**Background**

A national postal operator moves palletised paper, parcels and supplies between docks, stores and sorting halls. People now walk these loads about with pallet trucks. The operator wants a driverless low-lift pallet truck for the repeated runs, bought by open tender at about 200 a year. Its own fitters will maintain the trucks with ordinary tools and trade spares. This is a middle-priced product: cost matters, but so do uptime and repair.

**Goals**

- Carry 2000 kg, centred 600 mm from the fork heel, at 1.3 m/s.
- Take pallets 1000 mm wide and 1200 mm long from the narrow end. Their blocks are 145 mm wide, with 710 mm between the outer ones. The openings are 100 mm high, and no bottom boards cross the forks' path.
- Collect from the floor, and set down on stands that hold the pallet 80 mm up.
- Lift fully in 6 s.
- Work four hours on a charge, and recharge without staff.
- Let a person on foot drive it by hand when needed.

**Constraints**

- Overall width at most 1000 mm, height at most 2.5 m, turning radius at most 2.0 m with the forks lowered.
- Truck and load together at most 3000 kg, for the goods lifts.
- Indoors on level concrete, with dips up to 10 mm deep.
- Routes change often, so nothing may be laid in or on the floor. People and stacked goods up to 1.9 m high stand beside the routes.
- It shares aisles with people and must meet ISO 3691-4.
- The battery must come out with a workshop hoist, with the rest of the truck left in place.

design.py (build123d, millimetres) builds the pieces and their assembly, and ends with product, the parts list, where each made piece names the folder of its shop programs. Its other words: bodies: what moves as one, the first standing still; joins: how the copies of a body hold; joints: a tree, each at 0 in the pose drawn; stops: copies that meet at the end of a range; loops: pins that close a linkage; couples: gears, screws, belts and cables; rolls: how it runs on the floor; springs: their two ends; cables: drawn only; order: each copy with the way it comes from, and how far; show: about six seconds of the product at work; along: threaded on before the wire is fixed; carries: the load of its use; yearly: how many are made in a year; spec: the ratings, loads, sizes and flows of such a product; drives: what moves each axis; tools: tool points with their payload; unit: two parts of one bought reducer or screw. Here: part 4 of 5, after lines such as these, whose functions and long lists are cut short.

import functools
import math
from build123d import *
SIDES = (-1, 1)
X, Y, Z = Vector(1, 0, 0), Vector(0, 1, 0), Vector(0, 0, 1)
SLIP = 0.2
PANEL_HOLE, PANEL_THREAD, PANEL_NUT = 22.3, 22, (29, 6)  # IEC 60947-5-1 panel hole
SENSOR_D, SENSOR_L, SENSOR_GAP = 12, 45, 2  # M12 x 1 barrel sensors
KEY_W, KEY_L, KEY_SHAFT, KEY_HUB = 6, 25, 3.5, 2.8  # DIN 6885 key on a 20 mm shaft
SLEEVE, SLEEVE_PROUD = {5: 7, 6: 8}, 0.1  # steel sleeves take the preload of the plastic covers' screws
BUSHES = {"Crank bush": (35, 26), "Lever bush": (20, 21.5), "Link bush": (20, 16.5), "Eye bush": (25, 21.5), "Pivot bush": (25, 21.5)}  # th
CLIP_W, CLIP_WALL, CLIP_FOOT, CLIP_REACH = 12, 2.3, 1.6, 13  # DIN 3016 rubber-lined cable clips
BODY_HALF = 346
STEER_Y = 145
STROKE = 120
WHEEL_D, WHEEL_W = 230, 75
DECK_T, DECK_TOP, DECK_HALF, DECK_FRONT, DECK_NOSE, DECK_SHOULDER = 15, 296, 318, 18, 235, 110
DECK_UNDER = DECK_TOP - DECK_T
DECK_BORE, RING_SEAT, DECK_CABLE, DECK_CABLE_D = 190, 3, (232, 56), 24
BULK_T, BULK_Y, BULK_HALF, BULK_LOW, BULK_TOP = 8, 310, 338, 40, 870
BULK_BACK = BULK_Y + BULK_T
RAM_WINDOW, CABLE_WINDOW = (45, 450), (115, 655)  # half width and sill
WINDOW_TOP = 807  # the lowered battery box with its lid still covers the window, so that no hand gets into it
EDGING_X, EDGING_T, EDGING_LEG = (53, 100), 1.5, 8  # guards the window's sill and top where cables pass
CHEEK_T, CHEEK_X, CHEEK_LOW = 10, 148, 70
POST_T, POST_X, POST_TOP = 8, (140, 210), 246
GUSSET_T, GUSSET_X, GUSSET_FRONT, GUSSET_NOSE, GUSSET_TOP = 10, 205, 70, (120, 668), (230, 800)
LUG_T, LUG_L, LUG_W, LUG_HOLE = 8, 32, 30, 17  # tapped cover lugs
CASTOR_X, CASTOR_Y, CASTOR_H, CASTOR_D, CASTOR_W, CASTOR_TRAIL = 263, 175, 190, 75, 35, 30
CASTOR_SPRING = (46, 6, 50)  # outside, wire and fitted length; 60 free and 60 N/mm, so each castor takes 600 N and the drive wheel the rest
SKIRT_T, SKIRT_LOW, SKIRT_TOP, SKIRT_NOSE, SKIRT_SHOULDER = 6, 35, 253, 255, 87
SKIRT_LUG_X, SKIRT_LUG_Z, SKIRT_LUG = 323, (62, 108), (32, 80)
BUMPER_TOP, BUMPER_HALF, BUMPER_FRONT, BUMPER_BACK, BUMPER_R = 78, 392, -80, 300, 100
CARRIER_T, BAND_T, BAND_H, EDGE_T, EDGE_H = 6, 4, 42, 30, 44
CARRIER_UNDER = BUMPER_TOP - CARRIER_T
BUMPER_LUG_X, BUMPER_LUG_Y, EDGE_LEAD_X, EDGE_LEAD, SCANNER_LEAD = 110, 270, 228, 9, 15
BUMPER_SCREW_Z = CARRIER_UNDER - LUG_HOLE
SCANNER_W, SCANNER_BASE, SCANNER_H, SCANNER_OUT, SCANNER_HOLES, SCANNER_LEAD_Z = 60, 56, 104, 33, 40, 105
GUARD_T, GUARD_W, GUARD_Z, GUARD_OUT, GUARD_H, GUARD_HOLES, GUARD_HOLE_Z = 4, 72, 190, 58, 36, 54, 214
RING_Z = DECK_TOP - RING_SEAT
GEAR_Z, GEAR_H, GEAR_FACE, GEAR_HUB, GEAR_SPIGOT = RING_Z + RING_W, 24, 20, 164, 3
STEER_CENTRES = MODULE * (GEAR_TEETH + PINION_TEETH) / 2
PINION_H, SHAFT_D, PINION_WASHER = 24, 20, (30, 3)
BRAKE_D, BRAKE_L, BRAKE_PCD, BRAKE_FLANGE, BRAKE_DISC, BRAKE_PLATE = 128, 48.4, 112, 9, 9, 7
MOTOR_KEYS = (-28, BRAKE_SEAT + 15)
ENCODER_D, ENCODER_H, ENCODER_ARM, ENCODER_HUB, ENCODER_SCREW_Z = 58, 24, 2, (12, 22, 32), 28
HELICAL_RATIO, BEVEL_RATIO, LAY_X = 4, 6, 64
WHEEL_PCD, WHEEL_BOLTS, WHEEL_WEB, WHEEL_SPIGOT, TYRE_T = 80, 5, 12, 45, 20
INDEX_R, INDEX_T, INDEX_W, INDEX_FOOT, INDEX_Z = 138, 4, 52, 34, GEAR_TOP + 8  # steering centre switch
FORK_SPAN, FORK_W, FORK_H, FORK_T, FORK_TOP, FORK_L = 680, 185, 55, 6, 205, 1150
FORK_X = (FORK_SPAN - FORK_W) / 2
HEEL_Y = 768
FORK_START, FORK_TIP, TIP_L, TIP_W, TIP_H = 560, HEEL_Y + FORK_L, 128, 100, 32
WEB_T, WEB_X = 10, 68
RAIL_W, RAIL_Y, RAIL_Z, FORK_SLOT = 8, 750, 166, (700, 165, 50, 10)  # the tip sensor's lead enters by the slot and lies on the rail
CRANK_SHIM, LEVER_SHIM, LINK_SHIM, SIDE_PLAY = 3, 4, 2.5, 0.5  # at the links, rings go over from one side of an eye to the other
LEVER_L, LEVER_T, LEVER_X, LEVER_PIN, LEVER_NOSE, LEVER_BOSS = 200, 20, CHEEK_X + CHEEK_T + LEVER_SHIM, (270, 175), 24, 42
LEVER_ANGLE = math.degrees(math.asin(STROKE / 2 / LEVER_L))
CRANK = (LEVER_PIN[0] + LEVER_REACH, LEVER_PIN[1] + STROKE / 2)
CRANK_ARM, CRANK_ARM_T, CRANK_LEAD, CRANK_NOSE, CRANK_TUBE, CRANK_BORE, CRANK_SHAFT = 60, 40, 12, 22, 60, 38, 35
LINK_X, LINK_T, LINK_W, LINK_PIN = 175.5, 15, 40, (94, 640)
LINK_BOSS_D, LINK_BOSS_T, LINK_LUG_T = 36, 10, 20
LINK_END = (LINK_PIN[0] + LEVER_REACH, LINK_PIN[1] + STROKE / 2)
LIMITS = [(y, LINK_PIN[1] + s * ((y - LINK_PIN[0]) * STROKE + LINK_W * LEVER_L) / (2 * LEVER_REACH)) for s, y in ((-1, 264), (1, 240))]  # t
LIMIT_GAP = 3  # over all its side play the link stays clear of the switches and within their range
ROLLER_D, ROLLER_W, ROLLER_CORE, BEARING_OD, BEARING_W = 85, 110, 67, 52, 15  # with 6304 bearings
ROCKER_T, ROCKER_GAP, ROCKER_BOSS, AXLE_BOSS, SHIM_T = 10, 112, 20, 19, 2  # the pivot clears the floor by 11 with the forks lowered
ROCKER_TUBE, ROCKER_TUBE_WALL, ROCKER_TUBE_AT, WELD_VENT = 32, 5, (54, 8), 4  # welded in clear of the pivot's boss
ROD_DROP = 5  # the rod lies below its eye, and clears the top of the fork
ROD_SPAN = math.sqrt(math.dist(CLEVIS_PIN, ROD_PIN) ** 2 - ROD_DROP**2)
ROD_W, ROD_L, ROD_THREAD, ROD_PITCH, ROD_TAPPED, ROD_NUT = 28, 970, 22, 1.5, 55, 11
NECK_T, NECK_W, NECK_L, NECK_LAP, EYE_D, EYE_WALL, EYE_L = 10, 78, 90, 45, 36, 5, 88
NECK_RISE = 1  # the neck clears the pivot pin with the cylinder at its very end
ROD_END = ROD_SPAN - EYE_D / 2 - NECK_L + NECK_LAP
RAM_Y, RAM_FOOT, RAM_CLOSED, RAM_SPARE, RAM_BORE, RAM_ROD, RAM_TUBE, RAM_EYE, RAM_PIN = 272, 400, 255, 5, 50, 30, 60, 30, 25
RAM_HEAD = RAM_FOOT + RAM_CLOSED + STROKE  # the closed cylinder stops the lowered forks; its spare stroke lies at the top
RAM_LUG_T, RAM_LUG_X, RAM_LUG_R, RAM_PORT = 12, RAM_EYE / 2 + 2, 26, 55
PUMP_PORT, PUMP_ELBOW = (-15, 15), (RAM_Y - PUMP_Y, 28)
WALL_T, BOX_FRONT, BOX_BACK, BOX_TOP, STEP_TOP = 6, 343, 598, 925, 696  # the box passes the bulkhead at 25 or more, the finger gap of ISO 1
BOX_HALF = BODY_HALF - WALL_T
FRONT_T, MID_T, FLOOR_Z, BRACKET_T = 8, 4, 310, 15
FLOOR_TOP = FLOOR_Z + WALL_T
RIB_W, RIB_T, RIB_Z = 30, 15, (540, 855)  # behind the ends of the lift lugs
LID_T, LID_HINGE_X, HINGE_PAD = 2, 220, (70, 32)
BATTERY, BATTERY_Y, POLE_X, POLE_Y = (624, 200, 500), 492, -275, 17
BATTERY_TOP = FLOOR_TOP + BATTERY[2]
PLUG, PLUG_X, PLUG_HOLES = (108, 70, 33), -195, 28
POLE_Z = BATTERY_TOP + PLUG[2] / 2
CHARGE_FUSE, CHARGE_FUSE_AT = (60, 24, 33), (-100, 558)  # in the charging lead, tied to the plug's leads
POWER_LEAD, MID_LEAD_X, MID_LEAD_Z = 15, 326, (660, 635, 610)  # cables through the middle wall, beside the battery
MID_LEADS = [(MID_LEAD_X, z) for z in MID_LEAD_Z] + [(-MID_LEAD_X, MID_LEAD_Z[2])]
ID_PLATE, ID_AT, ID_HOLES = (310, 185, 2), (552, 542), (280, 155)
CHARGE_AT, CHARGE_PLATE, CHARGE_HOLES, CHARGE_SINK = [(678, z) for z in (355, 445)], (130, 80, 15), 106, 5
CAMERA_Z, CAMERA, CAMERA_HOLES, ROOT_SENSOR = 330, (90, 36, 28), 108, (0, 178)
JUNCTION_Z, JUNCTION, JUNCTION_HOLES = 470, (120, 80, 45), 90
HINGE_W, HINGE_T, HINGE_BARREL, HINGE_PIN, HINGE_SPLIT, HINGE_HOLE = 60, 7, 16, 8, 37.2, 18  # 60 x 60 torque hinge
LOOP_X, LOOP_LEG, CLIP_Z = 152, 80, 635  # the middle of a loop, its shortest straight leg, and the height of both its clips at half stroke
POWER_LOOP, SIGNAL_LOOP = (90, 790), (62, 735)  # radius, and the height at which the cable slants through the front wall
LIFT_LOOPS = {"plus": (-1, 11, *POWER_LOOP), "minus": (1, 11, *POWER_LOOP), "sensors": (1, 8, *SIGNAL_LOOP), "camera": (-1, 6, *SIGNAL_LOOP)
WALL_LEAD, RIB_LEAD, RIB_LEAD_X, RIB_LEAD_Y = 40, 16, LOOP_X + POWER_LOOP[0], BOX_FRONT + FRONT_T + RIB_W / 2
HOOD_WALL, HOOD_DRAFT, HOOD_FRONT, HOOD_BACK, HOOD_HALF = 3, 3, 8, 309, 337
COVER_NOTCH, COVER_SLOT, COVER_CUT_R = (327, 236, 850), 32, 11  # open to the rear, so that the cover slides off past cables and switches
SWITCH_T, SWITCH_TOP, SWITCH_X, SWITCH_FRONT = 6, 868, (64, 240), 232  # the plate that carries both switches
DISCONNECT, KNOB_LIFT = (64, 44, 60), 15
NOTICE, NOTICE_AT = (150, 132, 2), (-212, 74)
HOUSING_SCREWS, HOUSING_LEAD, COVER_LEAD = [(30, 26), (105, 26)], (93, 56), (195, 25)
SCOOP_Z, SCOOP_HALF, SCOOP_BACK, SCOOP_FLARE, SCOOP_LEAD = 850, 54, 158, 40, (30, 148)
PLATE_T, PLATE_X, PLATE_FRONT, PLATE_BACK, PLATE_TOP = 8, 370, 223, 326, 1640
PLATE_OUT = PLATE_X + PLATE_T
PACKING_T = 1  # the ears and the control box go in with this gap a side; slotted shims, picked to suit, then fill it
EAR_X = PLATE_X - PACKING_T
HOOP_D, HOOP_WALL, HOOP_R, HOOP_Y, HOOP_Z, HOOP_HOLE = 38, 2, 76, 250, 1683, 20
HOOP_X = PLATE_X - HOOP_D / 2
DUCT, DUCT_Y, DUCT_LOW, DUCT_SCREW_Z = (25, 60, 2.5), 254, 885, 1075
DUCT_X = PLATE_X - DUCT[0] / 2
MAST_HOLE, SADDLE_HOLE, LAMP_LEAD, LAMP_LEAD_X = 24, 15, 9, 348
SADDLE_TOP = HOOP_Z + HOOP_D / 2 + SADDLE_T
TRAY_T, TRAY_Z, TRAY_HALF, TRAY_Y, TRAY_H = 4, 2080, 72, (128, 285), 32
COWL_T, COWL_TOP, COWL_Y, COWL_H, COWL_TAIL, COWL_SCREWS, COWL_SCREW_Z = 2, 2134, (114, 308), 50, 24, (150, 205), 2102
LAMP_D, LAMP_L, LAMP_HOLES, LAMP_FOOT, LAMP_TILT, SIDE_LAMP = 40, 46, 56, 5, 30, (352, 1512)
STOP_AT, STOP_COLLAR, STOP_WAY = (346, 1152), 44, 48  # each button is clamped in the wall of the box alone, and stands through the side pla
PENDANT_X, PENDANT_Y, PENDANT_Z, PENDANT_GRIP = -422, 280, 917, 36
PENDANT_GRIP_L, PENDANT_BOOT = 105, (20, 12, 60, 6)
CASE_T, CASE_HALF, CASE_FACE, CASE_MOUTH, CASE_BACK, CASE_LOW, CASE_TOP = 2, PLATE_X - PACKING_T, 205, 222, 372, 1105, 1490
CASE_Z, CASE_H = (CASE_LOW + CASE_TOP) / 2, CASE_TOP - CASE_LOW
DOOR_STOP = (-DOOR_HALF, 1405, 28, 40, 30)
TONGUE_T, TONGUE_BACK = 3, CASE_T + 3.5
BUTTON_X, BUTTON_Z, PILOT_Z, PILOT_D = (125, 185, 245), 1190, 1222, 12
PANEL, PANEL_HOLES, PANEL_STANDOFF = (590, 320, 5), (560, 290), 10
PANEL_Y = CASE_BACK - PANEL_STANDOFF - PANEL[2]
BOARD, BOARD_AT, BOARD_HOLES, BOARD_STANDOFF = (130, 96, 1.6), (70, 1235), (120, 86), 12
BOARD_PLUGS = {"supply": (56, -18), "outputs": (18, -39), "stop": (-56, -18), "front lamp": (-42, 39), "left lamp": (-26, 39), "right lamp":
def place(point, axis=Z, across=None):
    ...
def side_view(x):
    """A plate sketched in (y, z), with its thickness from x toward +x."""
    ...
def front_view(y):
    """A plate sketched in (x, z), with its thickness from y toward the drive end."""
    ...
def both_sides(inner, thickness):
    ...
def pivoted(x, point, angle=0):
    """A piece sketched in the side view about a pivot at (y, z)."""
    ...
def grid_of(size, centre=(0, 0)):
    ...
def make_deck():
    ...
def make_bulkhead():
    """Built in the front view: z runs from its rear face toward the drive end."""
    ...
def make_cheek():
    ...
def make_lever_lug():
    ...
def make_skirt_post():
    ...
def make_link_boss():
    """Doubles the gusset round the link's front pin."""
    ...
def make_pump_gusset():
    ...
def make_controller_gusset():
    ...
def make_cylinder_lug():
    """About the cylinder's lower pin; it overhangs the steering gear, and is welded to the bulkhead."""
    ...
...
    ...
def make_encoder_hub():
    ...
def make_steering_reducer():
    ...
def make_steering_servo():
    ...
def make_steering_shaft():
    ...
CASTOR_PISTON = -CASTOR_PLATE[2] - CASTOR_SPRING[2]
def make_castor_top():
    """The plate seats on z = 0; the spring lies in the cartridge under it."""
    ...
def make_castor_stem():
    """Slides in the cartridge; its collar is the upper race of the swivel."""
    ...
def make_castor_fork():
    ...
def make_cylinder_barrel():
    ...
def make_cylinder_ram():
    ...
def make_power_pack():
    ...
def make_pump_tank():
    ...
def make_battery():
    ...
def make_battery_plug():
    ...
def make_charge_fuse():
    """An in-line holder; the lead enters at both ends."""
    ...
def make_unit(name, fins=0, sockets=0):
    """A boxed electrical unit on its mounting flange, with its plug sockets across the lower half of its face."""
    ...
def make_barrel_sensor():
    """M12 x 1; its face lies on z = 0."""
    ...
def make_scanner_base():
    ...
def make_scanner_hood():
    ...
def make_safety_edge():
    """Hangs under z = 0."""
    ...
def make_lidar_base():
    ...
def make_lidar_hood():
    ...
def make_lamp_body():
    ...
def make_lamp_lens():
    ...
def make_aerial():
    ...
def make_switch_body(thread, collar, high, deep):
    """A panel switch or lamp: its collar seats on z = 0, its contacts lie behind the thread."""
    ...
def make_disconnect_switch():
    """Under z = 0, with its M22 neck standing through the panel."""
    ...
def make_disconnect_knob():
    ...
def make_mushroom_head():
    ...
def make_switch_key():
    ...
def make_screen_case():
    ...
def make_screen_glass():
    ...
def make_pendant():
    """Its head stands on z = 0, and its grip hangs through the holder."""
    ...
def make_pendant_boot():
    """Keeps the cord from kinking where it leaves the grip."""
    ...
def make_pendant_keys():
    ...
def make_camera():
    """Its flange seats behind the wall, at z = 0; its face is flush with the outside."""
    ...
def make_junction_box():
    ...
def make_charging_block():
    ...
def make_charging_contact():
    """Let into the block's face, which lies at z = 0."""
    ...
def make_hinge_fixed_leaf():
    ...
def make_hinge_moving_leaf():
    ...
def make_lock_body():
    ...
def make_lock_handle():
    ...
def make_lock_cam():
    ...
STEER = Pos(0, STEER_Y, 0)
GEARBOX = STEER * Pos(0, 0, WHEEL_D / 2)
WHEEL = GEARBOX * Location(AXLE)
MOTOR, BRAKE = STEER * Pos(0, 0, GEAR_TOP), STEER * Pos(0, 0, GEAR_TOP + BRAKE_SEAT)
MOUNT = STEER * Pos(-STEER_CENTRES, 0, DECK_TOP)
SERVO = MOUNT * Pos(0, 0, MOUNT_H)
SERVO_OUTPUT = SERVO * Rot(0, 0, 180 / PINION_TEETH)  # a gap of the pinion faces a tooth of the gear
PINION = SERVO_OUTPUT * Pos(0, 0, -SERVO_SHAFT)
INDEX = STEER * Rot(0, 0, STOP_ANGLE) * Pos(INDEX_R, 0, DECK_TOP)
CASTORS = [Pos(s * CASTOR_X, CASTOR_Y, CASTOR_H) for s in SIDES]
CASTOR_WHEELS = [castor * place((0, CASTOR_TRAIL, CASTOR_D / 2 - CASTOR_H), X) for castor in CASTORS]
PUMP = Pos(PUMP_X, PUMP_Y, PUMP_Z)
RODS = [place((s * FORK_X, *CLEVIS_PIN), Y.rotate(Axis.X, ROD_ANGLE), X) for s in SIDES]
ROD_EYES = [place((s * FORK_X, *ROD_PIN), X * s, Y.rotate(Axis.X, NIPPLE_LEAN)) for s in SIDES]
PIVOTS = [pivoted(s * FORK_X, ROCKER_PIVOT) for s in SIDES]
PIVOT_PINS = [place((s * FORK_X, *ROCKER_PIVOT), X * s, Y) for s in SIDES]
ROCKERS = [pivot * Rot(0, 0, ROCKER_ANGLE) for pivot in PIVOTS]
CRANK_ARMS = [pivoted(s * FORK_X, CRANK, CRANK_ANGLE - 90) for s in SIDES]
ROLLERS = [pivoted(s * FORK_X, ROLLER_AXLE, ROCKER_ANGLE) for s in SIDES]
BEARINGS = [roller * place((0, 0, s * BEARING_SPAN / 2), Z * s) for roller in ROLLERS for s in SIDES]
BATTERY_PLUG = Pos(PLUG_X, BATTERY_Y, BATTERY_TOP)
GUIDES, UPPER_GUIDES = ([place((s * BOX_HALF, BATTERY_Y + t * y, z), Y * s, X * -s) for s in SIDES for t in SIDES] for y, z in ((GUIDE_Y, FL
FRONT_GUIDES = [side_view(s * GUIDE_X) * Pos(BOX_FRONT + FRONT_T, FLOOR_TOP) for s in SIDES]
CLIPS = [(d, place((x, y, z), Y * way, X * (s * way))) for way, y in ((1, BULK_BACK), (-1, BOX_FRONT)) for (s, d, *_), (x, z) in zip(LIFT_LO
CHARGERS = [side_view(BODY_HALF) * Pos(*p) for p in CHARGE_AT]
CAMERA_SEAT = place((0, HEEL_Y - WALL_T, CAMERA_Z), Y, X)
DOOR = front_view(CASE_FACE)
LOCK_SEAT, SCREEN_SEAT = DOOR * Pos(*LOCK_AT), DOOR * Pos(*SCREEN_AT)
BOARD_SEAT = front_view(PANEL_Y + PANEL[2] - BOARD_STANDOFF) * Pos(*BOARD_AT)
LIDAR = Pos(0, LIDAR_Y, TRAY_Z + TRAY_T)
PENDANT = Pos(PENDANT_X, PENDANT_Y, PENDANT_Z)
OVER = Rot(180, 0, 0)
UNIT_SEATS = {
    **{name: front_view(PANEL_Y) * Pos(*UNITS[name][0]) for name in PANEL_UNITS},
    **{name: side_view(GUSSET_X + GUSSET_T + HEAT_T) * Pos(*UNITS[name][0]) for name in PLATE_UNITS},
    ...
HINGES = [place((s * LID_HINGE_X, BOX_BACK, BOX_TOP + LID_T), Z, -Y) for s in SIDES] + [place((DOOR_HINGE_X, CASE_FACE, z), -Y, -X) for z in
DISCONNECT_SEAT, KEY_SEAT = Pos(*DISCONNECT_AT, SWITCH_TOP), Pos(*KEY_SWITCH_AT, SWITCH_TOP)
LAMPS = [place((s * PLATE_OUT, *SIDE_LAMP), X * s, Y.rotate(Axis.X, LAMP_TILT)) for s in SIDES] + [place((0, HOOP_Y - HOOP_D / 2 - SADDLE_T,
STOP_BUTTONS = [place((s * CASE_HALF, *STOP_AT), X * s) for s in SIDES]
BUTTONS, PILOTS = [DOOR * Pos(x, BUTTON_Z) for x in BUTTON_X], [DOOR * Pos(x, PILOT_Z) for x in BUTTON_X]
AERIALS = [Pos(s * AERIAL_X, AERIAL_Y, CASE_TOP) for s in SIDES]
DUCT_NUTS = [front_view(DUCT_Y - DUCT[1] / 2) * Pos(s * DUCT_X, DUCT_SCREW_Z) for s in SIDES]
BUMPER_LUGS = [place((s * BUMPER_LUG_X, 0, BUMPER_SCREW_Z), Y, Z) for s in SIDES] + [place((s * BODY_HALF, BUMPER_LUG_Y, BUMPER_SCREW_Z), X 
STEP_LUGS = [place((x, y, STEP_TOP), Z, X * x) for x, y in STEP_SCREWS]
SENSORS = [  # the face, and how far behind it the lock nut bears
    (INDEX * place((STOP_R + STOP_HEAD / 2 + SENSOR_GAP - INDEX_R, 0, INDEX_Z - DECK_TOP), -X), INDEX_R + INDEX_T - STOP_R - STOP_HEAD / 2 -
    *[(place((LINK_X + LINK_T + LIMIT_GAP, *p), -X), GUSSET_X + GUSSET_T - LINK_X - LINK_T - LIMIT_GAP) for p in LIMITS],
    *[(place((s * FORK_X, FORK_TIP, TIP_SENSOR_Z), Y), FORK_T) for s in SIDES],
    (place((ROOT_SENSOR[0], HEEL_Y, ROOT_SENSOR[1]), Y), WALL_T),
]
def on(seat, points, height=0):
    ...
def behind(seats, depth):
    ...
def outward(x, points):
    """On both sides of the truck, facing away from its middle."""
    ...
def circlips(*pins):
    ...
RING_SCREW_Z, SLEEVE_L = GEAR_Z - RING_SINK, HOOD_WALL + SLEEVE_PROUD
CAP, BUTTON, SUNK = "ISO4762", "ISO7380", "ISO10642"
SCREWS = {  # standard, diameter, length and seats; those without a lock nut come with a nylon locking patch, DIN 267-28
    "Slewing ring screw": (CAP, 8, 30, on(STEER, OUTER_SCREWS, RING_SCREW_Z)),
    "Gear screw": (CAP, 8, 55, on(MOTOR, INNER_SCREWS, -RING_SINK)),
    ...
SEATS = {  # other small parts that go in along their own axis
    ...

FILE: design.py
    **{f"{panel} nut": behind(SCREWS[f"{panel} hinge screw"][-1], HINGE_T + sheet) for panel, sheet in (("Lid", LID_T), ("Door", CASE_T), ("Frame", CASE_T))},
    "Gantry nut": behind(SCREWS["Gantry bolt"][-1], PLATE_T + PACKING_T + BULK_T),
    "Rivet nut": DUCT_NUTS,
    "Plate standoff": on(front_view(CASE_BACK), grid_of(PANEL_HOLES, (0, CASE_Z))),
    "Board standoff": on(BOARD_SEAT, grid_of(BOARD_HOLES), -BOARD_STANDOFF),
    "Cover sleeve": [at * Pos(0, 0, -HOOD_WALL) for at in HOOD_SCREWS + COVER_SCREWS],
    "Housing sleeve": [at * Pos(0, 0, -SLEEVE_L) for name in ("Bracket screw", "Housing screw") for at in SCREWS[name][-1]],
    "Cable bush 9": [place((EDGE_LEAD_X, y, BUMPER_SCREW_Z), Y) for y in (BUMPER_FRONT + EDGE_T + BAND_T, SKIRT_T)] + behind(outward(PLATE_X, [SIDE_LAMP]), 0)
    + [Pos(s * LAMP_LEAD_X, SIDE_LAMP[0], CASE_TOP) for s in SIDES],
    "Cable bush 15": behind([Location(face) * Pos(0, SCANNER_LEAD_Z) for face in SKIRT_CORNERS], SKIRT_T) + behind(on(front_view(BOX_BACK), MID_LEADS), 0) + [Pos(0, HOOP_Y, SADDLE_TOP)],
    "Cable bush 16": [Pos(s * RIB_LEAD_X, RIB_LEAD_Y, RIB_Z[1] + RIB_T) for s in SIDES],
    "Cable bush 24": [Pos(s * DECK_CABLE[0], DECK_CABLE[1], DECK_TOP) for s in SIDES],
    "Cable bush 40": behind(on(front_view(BOX_FRONT), WALL_LEADS), FRONT_T),
    **{f"Cable clip {size}": [at for d, at in CLIPS if d == size] for size, _ in CLIPS},
    "Edge guard": [place((s * sum(EDGING_X) / 2, BULK_Y + BULK_T / 2, z), Z * way, X) for way, z in ((1, CABLE_WINDOW[1]), (-1, WINDOW_TOP)) for s in SIDES],
    "Aerial": AERIALS,
    "Push button": BUTTONS,
    "Pilot lamp": PILOTS,
}
SEATS |= {"Circlip 20": circlips("lever", "link"), "Circlip 25": circlips("cylinder", "clevis")}
SEATS |= {f"{name} shim": [at * Pos(0, 0, bush_flange(BUSHES[f"{name} bush"][0])) for at in SEATS[f"{name} bush"]] for name in ("Crank", "Lever", "Link")}
SEATS["Link shim"] += behind(SEATS["Link bush"], LINK_T)
SCREW_SHAPES = {CAP: make_cap_screw, BUTTON: make_button_screw, SUNK: make_countersunk_screw, "ISO4017": make_hex_bolt, "ISO4026": make_set_screw}


def bushes(name):
    return [at * make_bush(*BUSHES[name]) for at in SEATS[name]]


def screws(name):
    standard, d, length, seats = SCREWS[name]
    return [at * SCREW_SHAPES[standard](d, length) for at in seats]


if __name__ == "__main__":
    cheek, lever_lug, skirt_post, cylinder_lug, castor_bracket, cover_lug = make_cheek(), make_lever_lug(), make_skirt_post(), make_cylinder_lug(), make_castor_bracket(), make_cover_lug()
    skirt_lug, scanner_guard, scanner_base, scanner_hood = make_skirt_lug(), make_scanner_guard(), make_scanner_base(), make_scanner_hood()
    castor_top, castor_stem, castor_fork, castor_wheel = make_castor_top(), make_castor_stem(), make_castor_fork(), make_tyre(CASTOR_D, 12.06, CASTOR_W, 5)
    fork, fork_nose, fork_web, battery_guide, wall_rib, hinge_pad = make_fork(), make_fork_nose(), make_fork_web(), make_battery_guide(), make_wall_rib(), make_hinge_pad()
    crank_bracket, lift_lug, link_lug, lift_lever, crank_arm = make_crank_bracket(), make_lift_lug(), make_link_lug(), make_lift_lever(), make_crank_arm()
    upper_link, link_boss, clevis, push_rod, rod_neck, rod_eye = make_upper_link(), make_link_boss(), make_clevis(), make_push_rod(), make_rod_neck(), make_rod_eye()
    pivot_bush, rocker_tube, bearing_spacer, roller_core, roller_tyre = make_pivot_bush(), make_rocker_tube(), make_bearing_spacer(), make_roller_core(), make_tyre(ROLLER_D, ROLLER_CORE, ROLLER_W, 4)
    lever_pin, link_pin, cylinder_pin, clevis_pin = make_lever_pin(), make_link_pin(), make_cylinder_pin(), make_clevis_pin()
    pivot_pin, roller_axle, rod_pin, dowel, clinch_nut = make_pivot_pin(), make_roller_axle(), make_rod_pin(), make_dowel(), make_clinch_nut()
    fixed_leaf, moving_leaf, duct, aerial, lock_nut, rivet_nut = make_hinge_fixed_leaf(), make_hinge_moving_leaf(), make_duct(), make_aerial(), make_lock_nut(), make_rivet_nut()
    lamp_body, lamp_lens, charging_block, charging_contact, thin_nut = make_lamp_body(), make_lamp_lens(), make_charging_block(), make_charging_contact(), make_nut(SENSOR_D, 18, 6)
    front_guide, cable_rail, ear_shim, box_shim, arm_bush = make_front_guide(), make_cable_rail(), make_ear_shim(), make_box_shim(), make_arm_bush()
    arm, mirrored_arm, upper_guide, edge_guard = make_rocker_arm(), make_mirrored_rocker_arm(), make_upper_guide(), make_edge_guard()
    grease_nipple, shaft_plug, castor_spring = make_grease_nipple(), make_shaft_plug(), make_ring(CASTOR_SPRING[0] - 2 * CASTOR_SPRING[1], *CASTOR_SPRING[::2])
    assembly = Compound(children=[
        # Drive frame
        STEER * Pos(0, 0, DECK_UNDER) * make_deck(),  # Deck-1
        front_view(BULK_BACK) * make_bulkhead(),  # Bulkhead-1
        *[at * cheek for at in both_sides(CHEEK_X, CHEEK_T)],  # Cheek
        *[at * lever_lug for at in both_sides(LEVER_LUG_X, CHEEK_T)],  # Lever lug
        *[place((s * sum(POST_X) / 2, SKIRT_T + POST_T * (s > 0), 0), Y * -s, X * s) * skirt_post for s in SIDES],  # Skirt post
        side_view(-GUSSET_X - GUSSET_T) * make_pump_gusset(),  # Pump gusset-1
        side_view(GUSSET_X) * make_controller_gusset(),  # Controller gusset-1
        *[at * Pos(*LINK_PIN) * link_boss for at in both_sides(GUSSET_X - LINK_BOSS_T, LINK_BOSS_T)],  # Link boss
        *[at * Pos(RAM_Y, RAM_FOOT) * cylinder_lug for at in both_sides(RAM_LUG_X, RAM_LUG_T)],  # Cylinder lug
        *[at * castor_bracket for at in CASTORS],  # Castor bracket
        *[at * cover_lug for at in [*(screw * Pos(0, 0, -HOOD_WALL) for screw in HOOD_SCREWS + COVER_SCREWS), *BUMPER_LUGS, *STEP_LUGS]],  # Cover lug
        Pos(0, 0, SWITCH_TOP) * make_switch_plate(),  # Switch plate-1
        *[at * castor_top for at in CASTORS],  # Castor top
        *[at * Pos(0, 0, CASTOR_PISTON) * castor_spring for at in CASTORS],  # Castor spring
        *[at * castor_stem for at in CASTORS],  # Castor stem
        *[at * castor_fork for at in CASTORS],  # Castor fork
        *[at * castor_wheel for at in CASTOR_WHEELS],  # Castor wheel
        # Skirt and bumper
        Pos() * make_skirt(),  # Skirt-1
        *[place((s * SKIRT_LUG_X, BULK_Y - LUG_T / 2, sum(SKIRT_LUG_Z) / 2), Y * -s, X * s) * skirt_lug for s in SIDES],  # Skirt lug
        Pos(0, 0, CARRIER_UNDER) * make_bumper_carrier(),  # Bumper carrier-1
        Pos(0, 0, CARRIER_UNDER - BAND_H) * make_bumper_band(),  # Bumper band-1
        Pos(0, 0, CARRIER_UNDER) * make_safety_edge(),  # Safety edge-1
        *[at * scanner_base for at in SCANNER_PLACES],  # Scanner
        *[at * scanner_hood for at in SCANNER_PLACES],  # Scanner hood
        *[Location(face) * Pos(0, GUARD_Z) * scanner_guard for face in SKIRT_CORNERS],  # Scanner guard
        # Traction
        GEARBOX * make_gearbox_housing(),  # Gearbox housing-1
        GEARBOX * make_gearbox_input(),  # Gearbox input-1
        GEARBOX * Pos(LAY_X, 0, 0) * make_gearbox_lay_shaft(),  # Gearbox lay shaft-1
        GEARBOX * make_gearbox_output(),  # Gearbox output-1
        WHEEL * Pos(0, 0, OUTPUT_BEARINGS[0][3]) * make_ring(*OUTPUT_BEARINGS[0][:3]),  # Wheel side bearing-1
        WHEEL * Pos(0, 0, OUTPUT_BEARINGS[1][3]) * make_ring(*OUTPUT_BEARINGS[1][:3]),  # Cover side bearing-1
        WHEEL * Pos(0, 0, OUTPUT_SEAL[3]) * make_ring(*OUTPUT_SEAL[:3]),  # Oil seal-1
        WHEEL * make_wheel_centre(),  # Wheel centre-1
        WHEEL * make_tyre(WHEEL_D, WHEEL_D - 2 * TYRE_T, WHEEL_W, 8),  # Drive tyre-1
        MOTOR * make_motor_case(),  # Traction motor-1
        MOTOR * make_motor_rotor(),  # Traction rotor-1
        *[MOTOR * place((SHAFT_D / 2 - KEY_SHAFT, 0, z), X, Z) * make_key() for z in MOTOR_KEYS],  # Key
        BRAKE * make_brake_flange(),  # Brake flange-1
        BRAKE * make_brake_body(),  # Brake magnet-1
        BRAKE * make_brake_plate(),  # Brake armature-1
        BRAKE * make_brake_rotor(),  # Brake disc-1
        BRAKE * Pos(0, 0, BRAKE_L) * make_encoder_body(),  # Encoder-1
        BRAKE * Pos(0, 0, BRAKE_L) * make_encoder_hub(),  # Encoder hub-1
        # Steering
        STEER * Pos(0, 0, RING_Z) * make_slewing_outer_ring(),  # Slewing outer ring-1
        STEER * Pos(0, 0, RING_Z) * make_slewing_inner_ring(),  # Slewing inner ring-1
        STEER * Pos(0, 0, GEAR_Z) * make_steering_gear(),  # Steering gear-1
        MOUNT * make_steering_mount(),  # Steering mount-1
        *[at * dowel for at in SEATS["Mount dowel"]],  # Mount dowel

        SERVO * make_steering_reducer(),  # Steering reducer-1
        SERVO * make_steering_servo(),  # Steering servo-1
        SERVO_OUTPUT * make_steering_shaft(),  # Steering shaft-1
        PINION * make_steering_pinion(),  # Steering pinion-1
        PINION * OVER * make_pinion_washer(),  # Pinion washer-1
        INDEX * make_index_bracket(),  # Index bracket-1
        # Hydraulics
        PUMP * make_power_pack(),  # Power pack-1
        PUMP * make_pump_tank(),  # Oil tank-1
        Pos(0, RAM_Y, RAM_FOOT) * make_cylinder_barrel(),  # Cylinder barrel-1
        Pos(0, RAM_Y, RAM_HEAD) * make_cylinder_ram(),  # Cylinder ram-1
        # Load frame
        *[Pos(s * FORK_X, TIP_START, FORK_TOP) * fork for s in SIDES],  # Fork
        *[Pos(s * FORK_X, TIP_START, FORK_TOP - FORK_T) * fork_nose for s in SIDES],  # Fork nose
        *[pivot * Pos(0, 0, x) * fork_web for pivot in PIVOTS for x in (-WEB_X - WEB_T, WEB_X)],  # Fork web
        *[place((s * (FORK_X - WEB_X - WEB_T - RAIL_W / 2), RAIL_Y, RAIL_Z + RAIL_W / 2), Y, X) * cable_rail for s in SIDES],  # Cable rail
        side_view(-BODY_HALF) * make_left_wall(),  # Left wall-1
        side_view(BOX_HALF) * make_right_wall(),  # Right wall-1
        front_view(BOX_FRONT + FRONT_T) * make_front_wall(),  # Front wall-1
        *[Pos(0, BOX_FRONT + FRONT_T, z) * wall_rib for z in RIB_Z],  # Wall rib
        front_view(BOX_BACK) * make_middle_wall(),  # Middle wall-1
        *[Pos(at.position) * hinge_pad for at in HINGES[:2]],  # Hinge pad
        front_view(HEEL_Y) * make_heel_wall(),  # Heel wall-1
        Pos(0, 0, FLOOR_Z) * make_battery_floor(),  # Battery floor-1
        *[at * battery_guide for at in GUIDES],  # Battery guide
        *[at * upper_guide for at in UPPER_GUIDES],  # Upper guide
        *[at * front_guide for at in FRONT_GUIDES],  # Front guide
        *[at * Pos(*CRANK) * crank_bracket for at in both_sides(BOX_HALF - BRACKET_T, BRACKET_T)],  # Crank bracket
        *[at * Pos(RAM_Y, RAM_HEAD) * lift_lug for at in both_sides(RAM_LUG_X, RAM_LUG_T)],  # Lift lug
        *[at * Pos(*LINK_END) * link_lug for at in both_sides(LINK_LUG_X, LINK_LUG_T)],  # Link lug
        Pos(0, 0, BOX_TOP) * make_battery_lid(),  # Battery lid-1
        *[at * clinch_nut for at in SEATS["Lid nut"]],  # Lid nut
        *[at * fixed_leaf for at in HINGES],  # Fixed leaf
        *[at * moving_leaf for at in HINGES],  # Moving leaf
        Pos(0, 0, STEP_TOP) * make_step_cover(),  # Step cover-1
        side_view(-BODY_HALF - ID_PLATE[2]) * Pos(*ID_AT) * make_identification_plate(),  # Identification plate-1
        Pos(0, BATTERY_Y, FLOOR_TOP) * make_battery(),  # Battery-1
        BATTERY_PLUG * make_battery_plug(),  # Battery plug-1
        Pos(*CHARGE_FUSE_AT, BATTERY_TOP) * make_charge_fuse(),  # Charge fuse-1
        *[at * charging_block for at in CHARGERS],  # Charging block
        *[at * Pos(0, 0, CHARGE_PLATE[2]) * charging_contact for at in CHARGERS],  # Charging contact
        UNIT_SEATS["Charge contactor"] * make_unit("Charge contactor", sockets=2),  # Charge contactor-1
        CAMERA_SEAT * make_camera(),  # Pallet camera-1
        place((0, HEEL_Y - WALL_T, JUNCTION_Z), -Y, X) * make_junction_box(),  # Junction box-1
        *[face * make_barrel_sensor() for face, _ in SENSORS[:1]],  # Inductive switch
        *[face * make_barrel_sensor() for face, _ in SENSORS[1:3]],  # Inductive limit switch
        *[face * make_barrel_sensor() for face, _ in SENSORS[3:]],  # Photoelectric sensor
        *[at * thin_nut for at in SEATS["Sensor nut"]],  # Sensor nut
        # Lift linkage
        pivoted(0, CRANK) * make_crank_tube(),  # Crank tube-1
        pivoted(0, CRANK) * make_crank_shaft(),  # Crank shaft-1
        *[at * shaft_plug for at in SEATS["Shaft plug"]],  # Shaft plug
        *[at * Pos(*CRANK) * Rot(0, 0, 180 + LEVER_ANGLE) * lift_lever for at in both_sides(LEVER_X, LEVER_T)],  # Lift lever
        *[at * Pos(0, 0, -CRANK_ARM_T / 2) * crank_arm for at in CRANK_ARMS],  # Crank arm
        *[at * Pos(*LINK_PIN) * Rot(0, 0, LEVER_ANGLE) * upper_link for at in both_sides(LINK_X, LINK_T)],  # Upper link
        *[rod * clevis for rod in RODS],  # Clevis
        *[rod * Pos(0, 0, ROD_END - ROD_L - ROD_NUT) * make_nut(ROD_THREAD, 32, ROD_NUT) for rod in RODS],  # Rod nut
        *[rod * Pos(0, 0, ROD_END - ROD_L) * push_rod for rod in RODS],  # Push rod
        *[rod * place((0, -ROD_DROP - NECK_RISE, ROD_SPAN - EYE_D / 2), Y, Z) * rod_neck for rod in RODS],  # Rod neck
        *[at * rod_eye for at in ROD_EYES],  # Rod eye
        *[at * Pos(0, 0, -AXLE_L / 2) * arm for at in ROCKERS],  # Rocker arm
        *[at * Pos(0, 0, AXLE_L / 2) * mirrored_arm for at in ROCKERS],  # Mirrored rocker arm
        *[at * Pos(*ROCKER_TUBE_AT) * rocker_tube for at in ROCKERS],  # Rocker tube
        *[at * roller_core for at in ROLLERS],  # Roller core
        *[at * roller_tyre for at in ROLLERS],  # Roller tyre
        *[at * make_ring(20, 30.4, BEARING_W) for at in BEARINGS],  # Bearing inner ring
        *[at * make_ring(31, BEARING_OD, BEARING_W) for at in BEARINGS],  # Bearing outer ring
        *[at * bearing_spacer for at in ROLLERS],  # Bearing spacer
        *[at * make_shim(20, SHIM_T) for at in SEATS["Roller shim"]],  # Roller shim
        *[at * make_shim(CRANK_SHAFT, CRANK_SHIM) for at in SEATS["Crank shim"]],  # Crank shim
        *[at * make_shim(20, LEVER_SHIM) for at in SEATS["Lever shim"]],  # Lever shim
        *[at * make_shim(20, LINK_SHIM) for at in SEATS["Link shim"]],  # Link shim
        *[at * roller_axle for at in ROLLERS],  # Roller axle
        *[at * pivot_pin for at in PIVOT_PINS],  # Pivot pin
        *[at * rod_pin for at in ROD_EYES],  # Rod pin
        *[at * lever_pin for at in SEATS["Lever pin"]],  # Lever pin
        *[at * link_pin for at in SEATS["Link pin"]],  # Link pin
        *[at * cylinder_pin for at in SEATS["Cylinder pin"]],  # Cylinder pin
        *[at * clevis_pin for at in SEATS["Clevis pin"]],  # Clevis pin
        *[at * make_circlip(20) for at in SEATS["Circlip 20"]],  # Circlip 20
        *[at * make_circlip(RAM_PIN) for at in SEATS["Circlip 25"]],  # Circlip 25
        *[at * make_spring_pin(32) for at in SEATS["Pivot spring pin"]],  # Pivot spring pin
        *[at * make_spring_pin(40) for at in SEATS["Axle spring pin"]],  # Axle spring pin
        *bushes("Crank bush"),  # Crank bush
        *bushes("Lever bush"),  # Lever bush
        *bushes("Link bush"),  # Link bush
        *[at * pivot_bush for at in SEATS["Pivot bush"]],  # Pivot bush
        *[at * arm_bush for at in SEATS["Arm bush"]],  # Arm bush
        *bushes("Eye bush"),  # Eye bush
        *[at * grease_nipple for at in SEATS["Grease nipple"]],  # Grease nipple
        # Power electrics
        side_view(GUSSET_X + GUSSET_T) * make_heat_plate(),  # Heat plate-1
        UNIT_SEATS["Traction controller"] * make_unit("Traction controller", sockets=5),  # Traction controller-1
        UNIT_SEATS["Steering driver"] * make_unit("Steering driver", fins=7, sockets=3),  # Steering driver-1
        UNIT_SEATS["Main fuse"] * make_unit("Main fuse"),  # Main fuse-1
        UNIT_SEATS["Main contactor"] * make_unit("Main contactor", sockets=2),  # Main contactor-1
        UNIT_SEATS["Fuse box"] * make_unit("Fuse box", sockets=3),  # Fuse box-1
        UNIT_SEATS["Horn"] * make_unit("Horn", fins=5),  # Horn-1
        UNIT_SEATS["Left distributor"] * make_unit("Left distributor", sockets=8),  # Left distributor-1
        UNIT_SEATS["Right distributor"] * make_unit("Right distributor", sockets=10),  # Right distributor-1
        UNIT_SEATS["Stop distributor"] * make_unit("Stop distributor", sockets=5),  # Stop distributor-1
        DISCONNECT_SEAT * Pos(0, 0, -SWITCH_T) * make_disconnect_switch(),  # Disconnect switch-1
        DISCONNECT_SEAT * Pos(0, 0, KNOB_LIFT) * make_disconnect_knob(),  # Disconnect knob-1
        KEY_SEAT * make_switch_body(PANEL_THREAD, 30, 11, 45),  # Key switch-1
        KEY_SEAT * make_switch_key(),  # Switch key-1
        # Covers
        Pos() * make_hood(),  # Hood-1
        Pos() * make_top_cover(),  # Top cover-1
        COVER_SLOPE * Pos(*NOTICE_AT) * make_notice_plate(),  # Notice plate-1
        COVER_SLOPE * make_centre_housing(),  # Centre housing-1
        COVER_SLOPE * make_housing_bracket(),  # Housing bracket-1
        UNIT_SEATS["Voice unit"] * make_unit("Voice unit", fins=9),  # Voice unit-1
        # Gantry
        side_view(-PLATE_OUT) * make_left_side_plate(),  # Left side plate-1
        side_view(PLATE_X) * make_right_side_plate(),  # Right side plate-1
        *[at * ear_shim for at in both_sides(EAR_X, PACKING_T)],  # Ear shim
        *[at * box_shim for at in both_sides(CASE_HALF, PACKING_T)],  # Box shim
        *[Pos(s * DUCT_X, DUCT_Y, DUCT_LOW) * duct for s in SIDES],  # Duct
        *[at * rivet_nut for at in DUCT_NUTS],  # Rivet nut
        *[at * lock_nut for at in SEATS["Gantry nut"]],  # Gantry nut
        Pos(0, HOOP_Y, HOOP_Z) * make_hoop(),  # Hoop-1
        Pos(0, HOOP_Y, HOOP_Z) * make_mast_saddle(),  # Mast saddle-1
        Pos(0, HOOP_Y, (SADDLE_TOP + TRAY_Z) / 2) * make_lidar_post(),  # Lidar post-1
        Pos(0, 0, TRAY_Z) * make_lidar_tray(),  # Lidar tray-1
        Pos(0, 0, COWL_TOP) * make_lidar_cowl(),  # Lidar cowl-1
        LIDAR * make_lidar_base(),  # Lidar-1
        LIDAR * make_lidar_hood(),  # Lidar hood-1
        *[at * lamp_body for at in LAMPS],  # Warning lamp
        *[at * lamp_lens for at in LAMPS],  # Lamp lens
        *[at * make_switch_body(PANEL_THREAD, STOP_COLLAR, PACKING_T + PLATE_T + 11, 55) for at in STOP_BUTTONS],  # Stop button
        *[at * Pos(0, 0, PACKING_T + PLATE_T) * make_mushroom_head() for at in STOP_BUTTONS],  # Stop head
        Pos(-PLATE_OUT, PENDANT_Y, PENDANT_Z) * make_pendant_holder(),  # Pendant holder-1
        PENDANT * make_pendant(),  # Pendant-1
        PENDANT * make_pendant_keys(),  # Pendant keys-1
        PENDANT * make_pendant_boot(),  # Pendant boot-1
        # Control box
        front_view(CASE_BACK) * Pos(0, CASE_Z) * make_control_box(),  # Control box-1
        place((0, CASE_FACE, CASE_Z), Y, X) * make_door_frame(),  # Door frame-1
        place((DOOR_STOP[0], CASE_FACE + CASE_T, DOOR_STOP[1]), Y, X) * make_door_stop(),  # Door stop-1
        DOOR * make_door(),  # Door-1
        LOCK_SEAT * make_lock_body(),  # Lock body-1
        LOCK_SEAT * make_lock_handle(),  # Lock handle-1
        LOCK_SEAT * make_lock_cam(),  # Lock tongue-1
        LOCK_SEAT * Pos(0, 0, -TONGUE_BACK - 1) * make_ring(4.3, 12, 1),  # Tongue washer-1
        SCREEN_SEAT * make_screen_case(),  # Touch screen-1
        SCREEN_SEAT * make_screen_glass(),  # Screen glass-1
        *[at * make_switch_body(PANEL_THREAD, 28, 8, 45) for at in BUTTONS],  # Push button
        *[at * make_switch_body(PILOT_D, 16, 4, 30) for at in PILOTS],  # Pilot lamp
        *[at * aerial for at in AERIALS],  # Aerial
        *[at * make_ring(PANEL_THREAD, *PANEL_NUT) for at in SEATS["Panel nut"]],  # Panel nut
        *[at * thin_nut for at in SEATS["Pilot nut"]],  # Pilot nut
        *[at * thin_nut for at in SEATS["Aerial nut"]],  # Aerial nut
        *[at * clinch_nut for at in SEATS["Clinch nut"]],  # Clinch nut
        *[at * clinch_nut for at in SEATS["Door nut"]],  # Door nut
        *[at * clinch_nut for at in SEATS["Frame nut"]],  # Frame nut
        *[at * make_ring(5, 7.1, PANEL_STANDOFF) for at in SEATS["Plate standoff"]],  # Plate standoff
        *[at * make_ring(3, 4.2, BOARD_STANDOFF) for at in SEATS["Board standoff"]],  # Board standoff
        front_view(PANEL_Y + PANEL[2]) * make_mounting_plate(),  # Mounting plate-1
        BOARD_SEAT * make_interface_board(),  # Interface board-1
        UNIT_SEATS["Computer"] * make_unit("Computer", fins=15, sockets=6),  # Computer-1
        UNIT_SEATS["Vehicle controller"] * make_unit("Vehicle controller", fins=9, sockets=3),  # Vehicle controller-1
        UNIT_SEATS["Radio"] * make_unit("Radio", sockets=3),  # Radio-1
        UNIT_SEATS["Ethernet switch"] * make_unit("Ethernet switch", sockets=5),  # Ethernet switch-1
        UNIT_SEATS["Safety controller"] * make_unit("Safety controller", sockets=4),  # Safety controller-1
        UNIT_SEATS["Converter"] * make_unit("Converter", fins=9, sockets=2),  # Converter-1
        UNIT_SEATS["Terminal strip"] * make_unit("Terminal strip", sockets=8),  # Terminal strip-1
        # Cable bushes and clips, and screw sleeves
        *[at * make_cable_bush(LAMP_LEAD) for at in SEATS["Cable bush 9"]],  # Cable bush 9
        *[at * make_cable_bush(POWER_LEAD) for at in SEATS["Cable bush 15"]],  # Cable bush 15
        *[at * make_cable_bush(RIB_LEAD) for at in SEATS["Cable bush 16"]],  # Cable bush 16
        *[at * make_cable_bush(DECK_CABLE_D) for at in SEATS["Cable bush 24"]],  # Cable bush 24
        *[at * make_cable_bush(WALL_LEAD) for at in SEATS["Cable bush 40"]],  # Cable bush 40
        *[at * make_cable_clip(6) for at in SEATS["Cable clip 6"]],  # Cable clip 6
        *[at * make_cable_clip(8) for at in SEATS["Cable clip 8"]],  # Cable clip 8
        *[at * make_cable_clip(11) for at in SEATS["Cable clip 11"]],  # Cable clip 11
        *[at * edge_guard for at in SEATS["Edge guard"]],  # Edge guard
        *[Pos(s * DUCT_X, DUCT_Y, DUCT_LOW) * make_duct_grommet() for s in SIDES],  # Duct grommet
        *[at * make_ring(6 + SLIP, SLEEVE[6], SLEEVE_L) for at in SEATS["Cover sleeve"]],  # Cover sleeve
        *[at * make_ring(5 + SLIP, SLEEVE[5], SLEEVE_L) for at in SEATS["Housing sleeve"]],  # Housing sleeve
        # Screws
        *screws("Slewing ring screw"),  # Slewing ring screw
        *screws("Gear screw"),  # Gear screw
        *screws("Steering stop screw"),  # Steering stop screw
        *screws("Motor screw"),  # Motor screw
        *screws("Brake screw"),  # Brake screw
        *screws("Encoder set screw"),  # Encoder set screw
        *screws("Wheel bolt"),  # Wheel bolt
        *screws("Mount screw"),  # Mount screw
        *screws("Servo screw"),  # Servo screw
        *screws("Pinion screw"),  # Pinion screw
        *screws("Index screw"),  # Index screw
        *screws("Castor screw"),  # Castor screw
        *screws("Pump screw"),  # Pump screw
        *screws("Heat plate screw"),  # Heat plate screw
        *screws("Controller screw"),  # Controller screw
        *screws("Switchgear screw"),  # Switchgear screw
        *screws("Skirt bolt"),  # Skirt bolt
        *screws("Skirt lug screw"),  # Skirt lug screw
        *screws("Bumper screw"),  # Bumper screw
        *screws("Scanner screw"),  # Scanner screw
        *screws("Guard screw"),  # Guard screw
        *screws("Shaft set screw"),  # Shaft set screw
        *screws("Plug screw"),  # Plug screw
        *screws("Clip screw"),  # Clip screw
        *screws("Step screw"),  # Step screw
        *screws("Plate screw"),  # Plate screw
        *screws("Charging screw"),  # Charging screw
        *screws("Camera screw"),  # Camera screw
        *screws("Contactor screw"),  # Contactor screw
        *screws("Junction screw"),  # Junction screw
        *screws("Box hinge screw"),  # Box hinge screw
        *screws("Lid hinge screw"),  # Lid hinge screw
        *screws("Frame hinge screw"),  # Frame hinge screw
        *screws("Door hinge screw"),  # Door hinge screw
        *screws("Hood screw"),  # Hood screw
        *screws("Cover screw"),  # Cover screw
        *screws("Bracket screw"),  # Bracket screw
        *screws("Housing screw"),  # Housing screw
        *screws("Voice unit screw"),  # Voice unit screw
        *screws("Gantry bolt"),  # Gantry bolt
        *screws("Blanking screw"),  # Blanking screw
        *screws("Lidar screw"),  # Lidar screw
        *screws("Cowl screw"),  # Cowl screw
        *screws("Lamp screw"),  # Lamp screw
        *screws("Holder screw"),  # Holder screw
        *screws("Box screw"),  # Box screw
        *screws("Mounting plate screw"),  # Mounting plate screw
        *screws("Unit screw"),  # Unit screw
        *screws("Board screw"),  # Board screw
        *screws("Screen screw"),  # Screen screw
        *screws("Lock screw"),  # Lock screw
        *screws("Tongue screw"),  # Tongue screw
    ])



POWER, RETURN, SHEATH, SIGNAL = "#c8281e rubber", "#1c2f6a rubber", "black rubber", "#b4b6b8 rubber"
FIXED, LIFTED, STEERED = "chassis", "load frame", "steering head"
DUCT_TURN = COVER_NOTCH[2] + 8
SILL_TURN, WINDOW_TURN, WINDOW_LANE, SLANT_Y, RIB_TURN = 700, (735, 770), (LOOP_X - SIGNAL_LOOP[0], 300), BOX_FRONT + 1, 910


def cable(d, finish, *runs, radius=None):
    """Each run lies on one body and is rounded at its corners; between two runs the cable hangs free."""
    through = []
    for body, *corners in runs:
        points = [c.position if isinstance(c, Location) else Vector(c) for c in corners]
        ways = [(b - a).normalized() for a, b in zip(points, points[1:])]
        spots = [(points[0], ways[0])]
        for corner, before, after in zip(points[1:], ways, ways[1:]):
            reach = (radius or 3.3 * d) * math.tan(math.radians(before.get_angle(after)) / 2)
            spots += [(corner - before * reach, before), (corner + after * reach, after)]
        through += [[body, [round(v, 1) for v in at], [round(v, 3) for v in way]] for at, way in spots + [(points[-1], ways[-1])]]
    return {"d": d, "finish": finish, "through": through}


def lead(d, *corners, finish=SHEATH):
    return cable(d, finish, (FIXED, *corners))


def duct_foot(s, y):
    """Where a cable that comes down a duct turns in through the top cover's notch."""
    return Vector(s * 353, y, DUCT_TURN)


def board_plug(name, out=0):
    return BOARD_SEAT * Pos(*BOARD_PLUGS[name], BOARD[2] + 10 + out)


def to_scanner(s):
    face = SKIRT_CORNERS[s > 0]
    hole = lambda out: face.from_local_coords((0, SCANNER_LEAD_Z, out))
    return (s * 296, 296, 735), (s * 312, 296, 660), (s * 312, 296, 304), (s * 312, 130, 304), (s * 237, 56, 322), (s * 237, 56, 220), hole(-45) + Z * 50, hole(-45), hole(SCANNER_OUT - SCANNER_W / 2)


def across_steering(d, finish, start, lane, z, *rest):
    """Up from the drive unit, in a level loop over the encoder, and on round the front of the gusset."""
    x, y, _ = start
    return cable(d, finish, (STEERED, start, (x, y, z), (x, max(y + 25, STEER_Y - 5), z)), (FIXED, (lane, STEER_Y, z), *rest))


def across_lift(name, finish, fixed, turn, lifted):
    """From the height turn down the back of the bulkhead, round the loop, up the front wall and aslant through it.
    Between its two clips the cable is as long lowered as raised: half the stroke passes from one leg to the other."""
    s, d, radius, entry = LIFT_LOOPS[name]
    near, far = (s * (LOOP_X - radius), BULK_BACK + CLIP_WALL + d / 2), (s * (LOOP_X + radius), BOX_FRONT - CLIP_WALL - d / 2)
    slant = [(far[0], y, slant_z(entry, y)) for y in (far[1], RIB_LEAD_Y)]
    return cable(d, finish, (FIXED, *fixed, (*near, turn), (*near, CLIP_Z - LOOP_LEG)), (LIFTED, (*far, CLIP_Z + STROKE / 2 - LOOP_LEG), *slant, *lifted))


def slant_z(entry, y):
    """The cable rises at 45 degrees through its bush in the front wall."""
    return entry + y - SLANT_Y


def battery_lead(name, finish, stud):
    """From its stud over the window's sill; beyond the lift up through the rib, and over the battery to the plug."""
    s = LIFT_LOOPS[name][0]
    x, y = s * 100, BATTERY_Y + s * POLE_Y
    return across_lift(name, finish, [stud, (*stud[:2], SILL_TURN)], SILL_TURN, [(s * RIB_LEAD_X, RIB_LEAD_Y, RIB_TURN), (x, RIB_LEAD_Y, RIB_TURN), (x, y, POLE_Z), (PLUG_X + PLUG[0] / 2, y, POLE_Z)])


def load_frame_lead(name, start, end):
    """Down through the window; beyond the lift round the battery, between its upper and lower guides, and out through the middle wall."""
    s, *_, entry = LIFT_LOOPS[name]
    x, z = s * MID_LEAD_X, MID_LEAD_Z[2]
    lane = [(s * WINDOW_LANE[0], WINDOW_LANE[1], height) for height in (start[-1][2], WINDOW_TURN[1])]
    return across_lift(name, SIGNAL, start + lane, WINDOW_TURN[0], [(x, RIB_LEAD_Y, slant_z(entry, RIB_LEAD_Y)), (x, RIB_LEAD_Y, z), (x, 650, z), *end])


def down_the_hoop(s, offset, y):
    """Through the saddle's bush, this far off its middle, and down one leg."""
    return (s * offset, HOOP_Y, HOOP_Z + 40), (s * offset, HOOP_Y, HOOP_Z), (s * (HOOP_X - 45), y, HOOP_Z), (s * HOOP_X, y, HOOP_Z - 45), (s * HOOP_X, y, 1440)


def to_fork_tip(s):
    x, (_, z, *_), lying = s * (FORK_X - PIVOT_PIN_X), FORK_SLOT, RAIL_Z + RAIL_W + 2.5
    return (LIFTED, (s * 45, 740, 430), (s * 45, 740, 400), (s * 135, 655, 300), (s * 135, 655, z), (x, 720, z), (x, RAIL_Y - 8, lying), (x, TIP_START + 2, lying),
            (s * FORK_X, 1848, TIP_SENSOR_Z), (s * FORK_X, FORK_TIP - SENSOR_L, TIP_SENSOR_Z))


CORES, BRAKE_TOP = ((-2.5, POWER), (2.5, RETURN)), BRAKE.position.Z + BRAKE_L
FUSE_ENDS = [Vector(*CHARGE_FUSE_AT, POLE_Z) + X * (s * CHARGE_FUSE[0] / 2) for s in SIDES]
HOSE_START = PUMP.position + (PUMP_PORT[0] + PUMP_ELBOW[1], PUMP_ELBOW[0], PUMP_PORT[1])
CABLES = [
    # Battery circuit
    *[cable(11, finish, (LIFTED, (POLE_X + 10, BATTERY_Y + s * POLE_Y, POLE_Z), (PLUG_X - PLUG[0] / 2, BATTERY_Y + s * POLE_Y, POLE_Z))) for s, finish in zip(SIDES, (POWER, RETURN))],  # W1, W2
    battery_lead("plus", POWER, (-116, 276, 645)),  # W3
    battery_lead("minus", RETURN, (90, 258, 630)),  # W4
    lead(11, (-88, 270, 555), (-88, 231, 555), (120, 231, 555), (120, 231, 740), (120, 245, 802), finish=POWER),  # W5
    lead(11, (104, 268, 802), (104, 268, 630), finish=POWER),  # W6
    lead(11, (118, 262, 530), (118, 262, 492), (252, 262, 492), (252, 262, 445), finish=POWER),  # W7
    lead(11, (100, 275, 530), (100, 275, 492), (252, 275, 492), (252, 275, 445), finish=RETURN),  # W8
    lead(12, (80, 293, 530), (80, 293, 472)),  # W9
    lead(6, (116, 296, 530), (116, 296, 472)),  # W10
    lead(12, (100, 280, 452), (100, 231, 452), (20, 231, 492), (-110, 231, 492), (-165, 268, 512), (-262, 268, 512), (-262, 275, 580), (-262, 233, 605)),  # W11
    lead(11, (126, 291, 425), (164, 291, 425), (164, 291, 520), (254, 277, 520), (254, 223, 528)),  # W12

    cable(10, POWER, (LIFTED, (BODY_HALF, *CHARGE_AT[1]), (215, *CHARGE_AT[1]), (215, 730, 510))),  # W13
    cable(10, POWER, (LIFTED, (200, 730, 610), (200, 730, MID_LEAD_Z[0]), (MID_LEAD_X, 670, MID_LEAD_Z[0]), *[(MID_LEAD_X, CHARGE_FUSE_AT[1], z) for z in (MID_LEAD_Z[0], POLE_Z)], FUSE_ENDS[1])),  # W14
    cable(10, RETURN, (LIFTED, (BODY_HALF, *CHARGE_AT[0]), (285, *CHARGE_AT[0]), (300, 745, MID_LEAD_Z[1]), (MID_LEAD_X, 670, MID_LEAD_Z[1]), (MID_LEAD_X, 540, MID_LEAD_Z[1]), (MID_LEAD_X, 540, 838), (-140, 540, 838), (-156, 527, 834))),  # W15
    # Drives
    *[across_steering(8, "#e06a18 rubber", (-10 * k, 61, 525), 135 + 10 * k, 648, (135 + 10 * k, 50 + 10 * k, 648), (250 - 10 * k, 50 + 10 * k, 648), (250 - 10 * k, 50 + 10 * k, 400), (250 - 10 * k, 124, 400)) for k in (-1, 0, 1)],  # W16 to W18
    across_steering(5, SHEATH, (-26, 104, BRAKE_TOP), 154, 664, (154, 66, 664), (228, 66, 664), (228, 112, 622), (228, 146, 622)),  # W19
    across_steering(5, SIGNAL, (-20, 128, BRAKE_TOP + ENCODER_H), 140, 672, (140, 52, 672), (247, 52, 672), (247, 90, 640), (240, 90, 430), (240, 124, 430)),  # W20
    lead(9, (-STEER_CENTRES, 186, 526), (-STEER_CENTRES, 231, 524), (150, 231, 514), (185, 262, 510), (240, 262, 510), (240, 223, 510), finish="#e06a18 rubber"),  # W21
    lead(5, (240, 160, 445), (240, 160, 482), finish=SIGNAL),  # W22
    cable(11, SHEATH, (FIXED, HOSE_START, HOSE_START + X * 45, (-103, RAM_Y, RAM_FOOT + RAM_PORT), (-58, RAM_Y, RAM_FOOT + RAM_PORT)), radius=100),  # W23, the pressure hose, EN 857 1SC DN6
    # Between the drive frame and the control box
    lead(6, (126, 292, 450), (141, 292, 466), (141, 288, 832), (208, 254, 832)),  # W24
    lead(7, (255, 335, 1185), (255, 300, 1185), (353, 256.5, 1160), duct_foot(1, 256.5), (290, 267, DUCT_TURN), (262, 254, 836), (228, 252, 836)),  # W25
    lead(7, (-186, 322, 1175), (-186, 322, 1140), (150, 280, 1140), (353, 264, 1138), duct_foot(1, 264), (303, 273, DUCT_TURN), (262, 270, 812), (141, 268, 812), (141, 268, 615), (131, 270, 600)),  # W26
    lead(7, board_plug("outputs"), board_plug("outputs", 40), (0, 275, 1156), (-353, 264, 1156), duct_foot(-1, 264), (-305, 273, DUCT_TURN), (-295, 292, 795)),  # W27
    lead(7, (-200, 310, 1175), (-200, 310, 1128), (290, 300, 1128), (353, 271.5, 1128), duct_foot(1, 271.5), (305, 281, DUCT_TURN), (296, 296, 795), finish=SIGNAL),  # W28
    lead(7, (-240, 300, 1175), (-240, 300, 1145), (-353, 256.5, 1145), duct_foot(-1, 256.5), (-285, 267, DUCT_TURN), (-275, 292, 795), finish=SIGNAL),  # W29
    lead(7, (292, 280, 778), (292, 250, 778), (290, 250, 500), (268, 240, 445), finish=SIGNAL),  # W30
    lead(6, (PENDANT_X, PENDANT_Y, PENDANT_Z - PENDANT_GRIP_L), (PENDANT_X, PENDANT_Y, 720), (-385, 440, 660), (-375, 440, 505), (-365, 490, 505), (-362, 470, 690), (-358, 345, 740), (-358, 345, 870), (-358, 272, 870),
         (-358, 272, 1195), (-267, 310, 1195)),  # W31
    # Sensors, valve and sounders on the drive frame
    *[lead(5, *to_scanner(s), finish=SIGNAL) for s in SIDES],  # W32, W33
    lead(5, (288, 286, 735), (304, 286, 660), (304, 286, 304), (304, 130, 304), (227, 58, 330), (EDGE_LEAD_X, 52, BUMPER_SCREW_Z), (EDGE_LEAD_X, BUMPER_FRONT + EDGE_T - 3, BUMPER_SCREW_Z)),  # W34
    *[lead(4, (x, 284, 735), (x, *p), (LINK_X + LINK_T + LIMIT_GAP + SENSOR_L, *p)) for x, p in zip((272, 262), LIMITS)],  # W35, W36
    lead(4, (262, 300, 735), (270, 291, 478), (185, 291, 478), (185, 298, INDEX_Z), (113.5, 298, INDEX_Z), SENSORS[0][0] * Pos(0, 0, -SENSOR_L)),  # W37
    lead(4, (-250, 300, 735), (-250, 298, 377)),  # W38
    lead(5, (-262, 284, 735), (-262, 240, 690), (-262, 222, 620)),  # W39
    lead(5, (-236, 284, 735), (-232, 112, 680), (-250, 106, 600), (-262, 106, 487)),  # W40
    lead(6, (-245, 292, 795), (-245, 292, 845), (-130, 240, 850), (-62, 232, 850), (-62, 232, 905), (0, 180, 925), (*SCOOP_LEAD, 890), (*SCOOP_LEAD, 828), finish=SIGNAL),  # W41
    lead(6, (240, 280, 770), (240, 200, 800), (COVER_LEAD[0], 195, 790), *[COVER_SLOPE * Pos(*COVER_LEAD, out) for out in (-28, 30)], COVER_SLOPE * Pos(230, *HOUSING_LEAD), COVER_SLOPE * Pos(70, *HOUSING_LEAD), COVER_SLOPE * Pos(45, 80, 46), finish=SIGNAL),  # W42
    # Sensors on the load frame
    load_frame_lead("sensors", [(245, 300, 795), (245, 303, 848)], [(0, 700, 590), (0, 740, 510)]),  # W43
    cable(5, SHEATH, (LIFTED, (60, 740, 490), (120, 740, 490), (169, 740, 540))),  # W44
    *[cable(4, SHEATH, to_fork_tip(s)) for s in SIDES],  # W45, W46
    cable(4, SHEATH, (LIFTED, (25, 725, 430), (25, 700, 400), (0, 700, ROOT_SENSOR[1]), (0, HEEL_Y - SENSOR_L, ROOT_SENSOR[1]))),  # W47
    load_frame_lead("camera", [(190, 334, 1245), (190, 334, 1218), (190, 285, 1208), (150, 285, 1170), (-353, 248, 1170), duct_foot(-1, 248) + Z * 6, (-300, 272, DUCT_TURN + 7), (-270, 262, DUCT_TURN + 4), (-220, 258, 822)],
                    [(-150, 745, 385), (-22, 752, 380), (-22, 752, CAMERA_Z + CAMERA[1] / 2)]),  # W48
    # Gantry
    lead(7, (4, HOOP_Y - 2, TRAY_Z + TRAY_T), *down_the_hoop(1, 2.1, HOOP_Y), (310, 315, 1380), (310, 342, 1285), (255, 342, 1285), finish=SIGNAL),  # W49
    lead(4, LAMPS[2], (0, HOOP_Y - 6, HOOP_Z - 4), (45 - HOOP_X, HOOP_Y, HOOP_Z), (-HOOP_X, HOOP_Y, HOOP_Z - 45), (-HOOP_X, HOOP_Y, 1420), (-310, 322, 1305), board_plug("front lamp", 30), board_plug("front lamp")),  # W50
    lead(4, LAMPS[0], (-LAMP_LEAD_X, *SIDE_LAMP), (-LAMP_LEAD_X, SIDE_LAMP[0], 1314), (-20, 340, 1314), board_plug("left lamp", 26), board_plug("left lamp")),  # W51
    lead(4, LAMPS[1], (LAMP_LEAD_X, *SIDE_LAMP), (LAMP_LEAD_X, SIDE_LAMP[0], 1328), (80, 345, 1328), board_plug("right lamp", 22), board_plug("right lamp")),  # W52
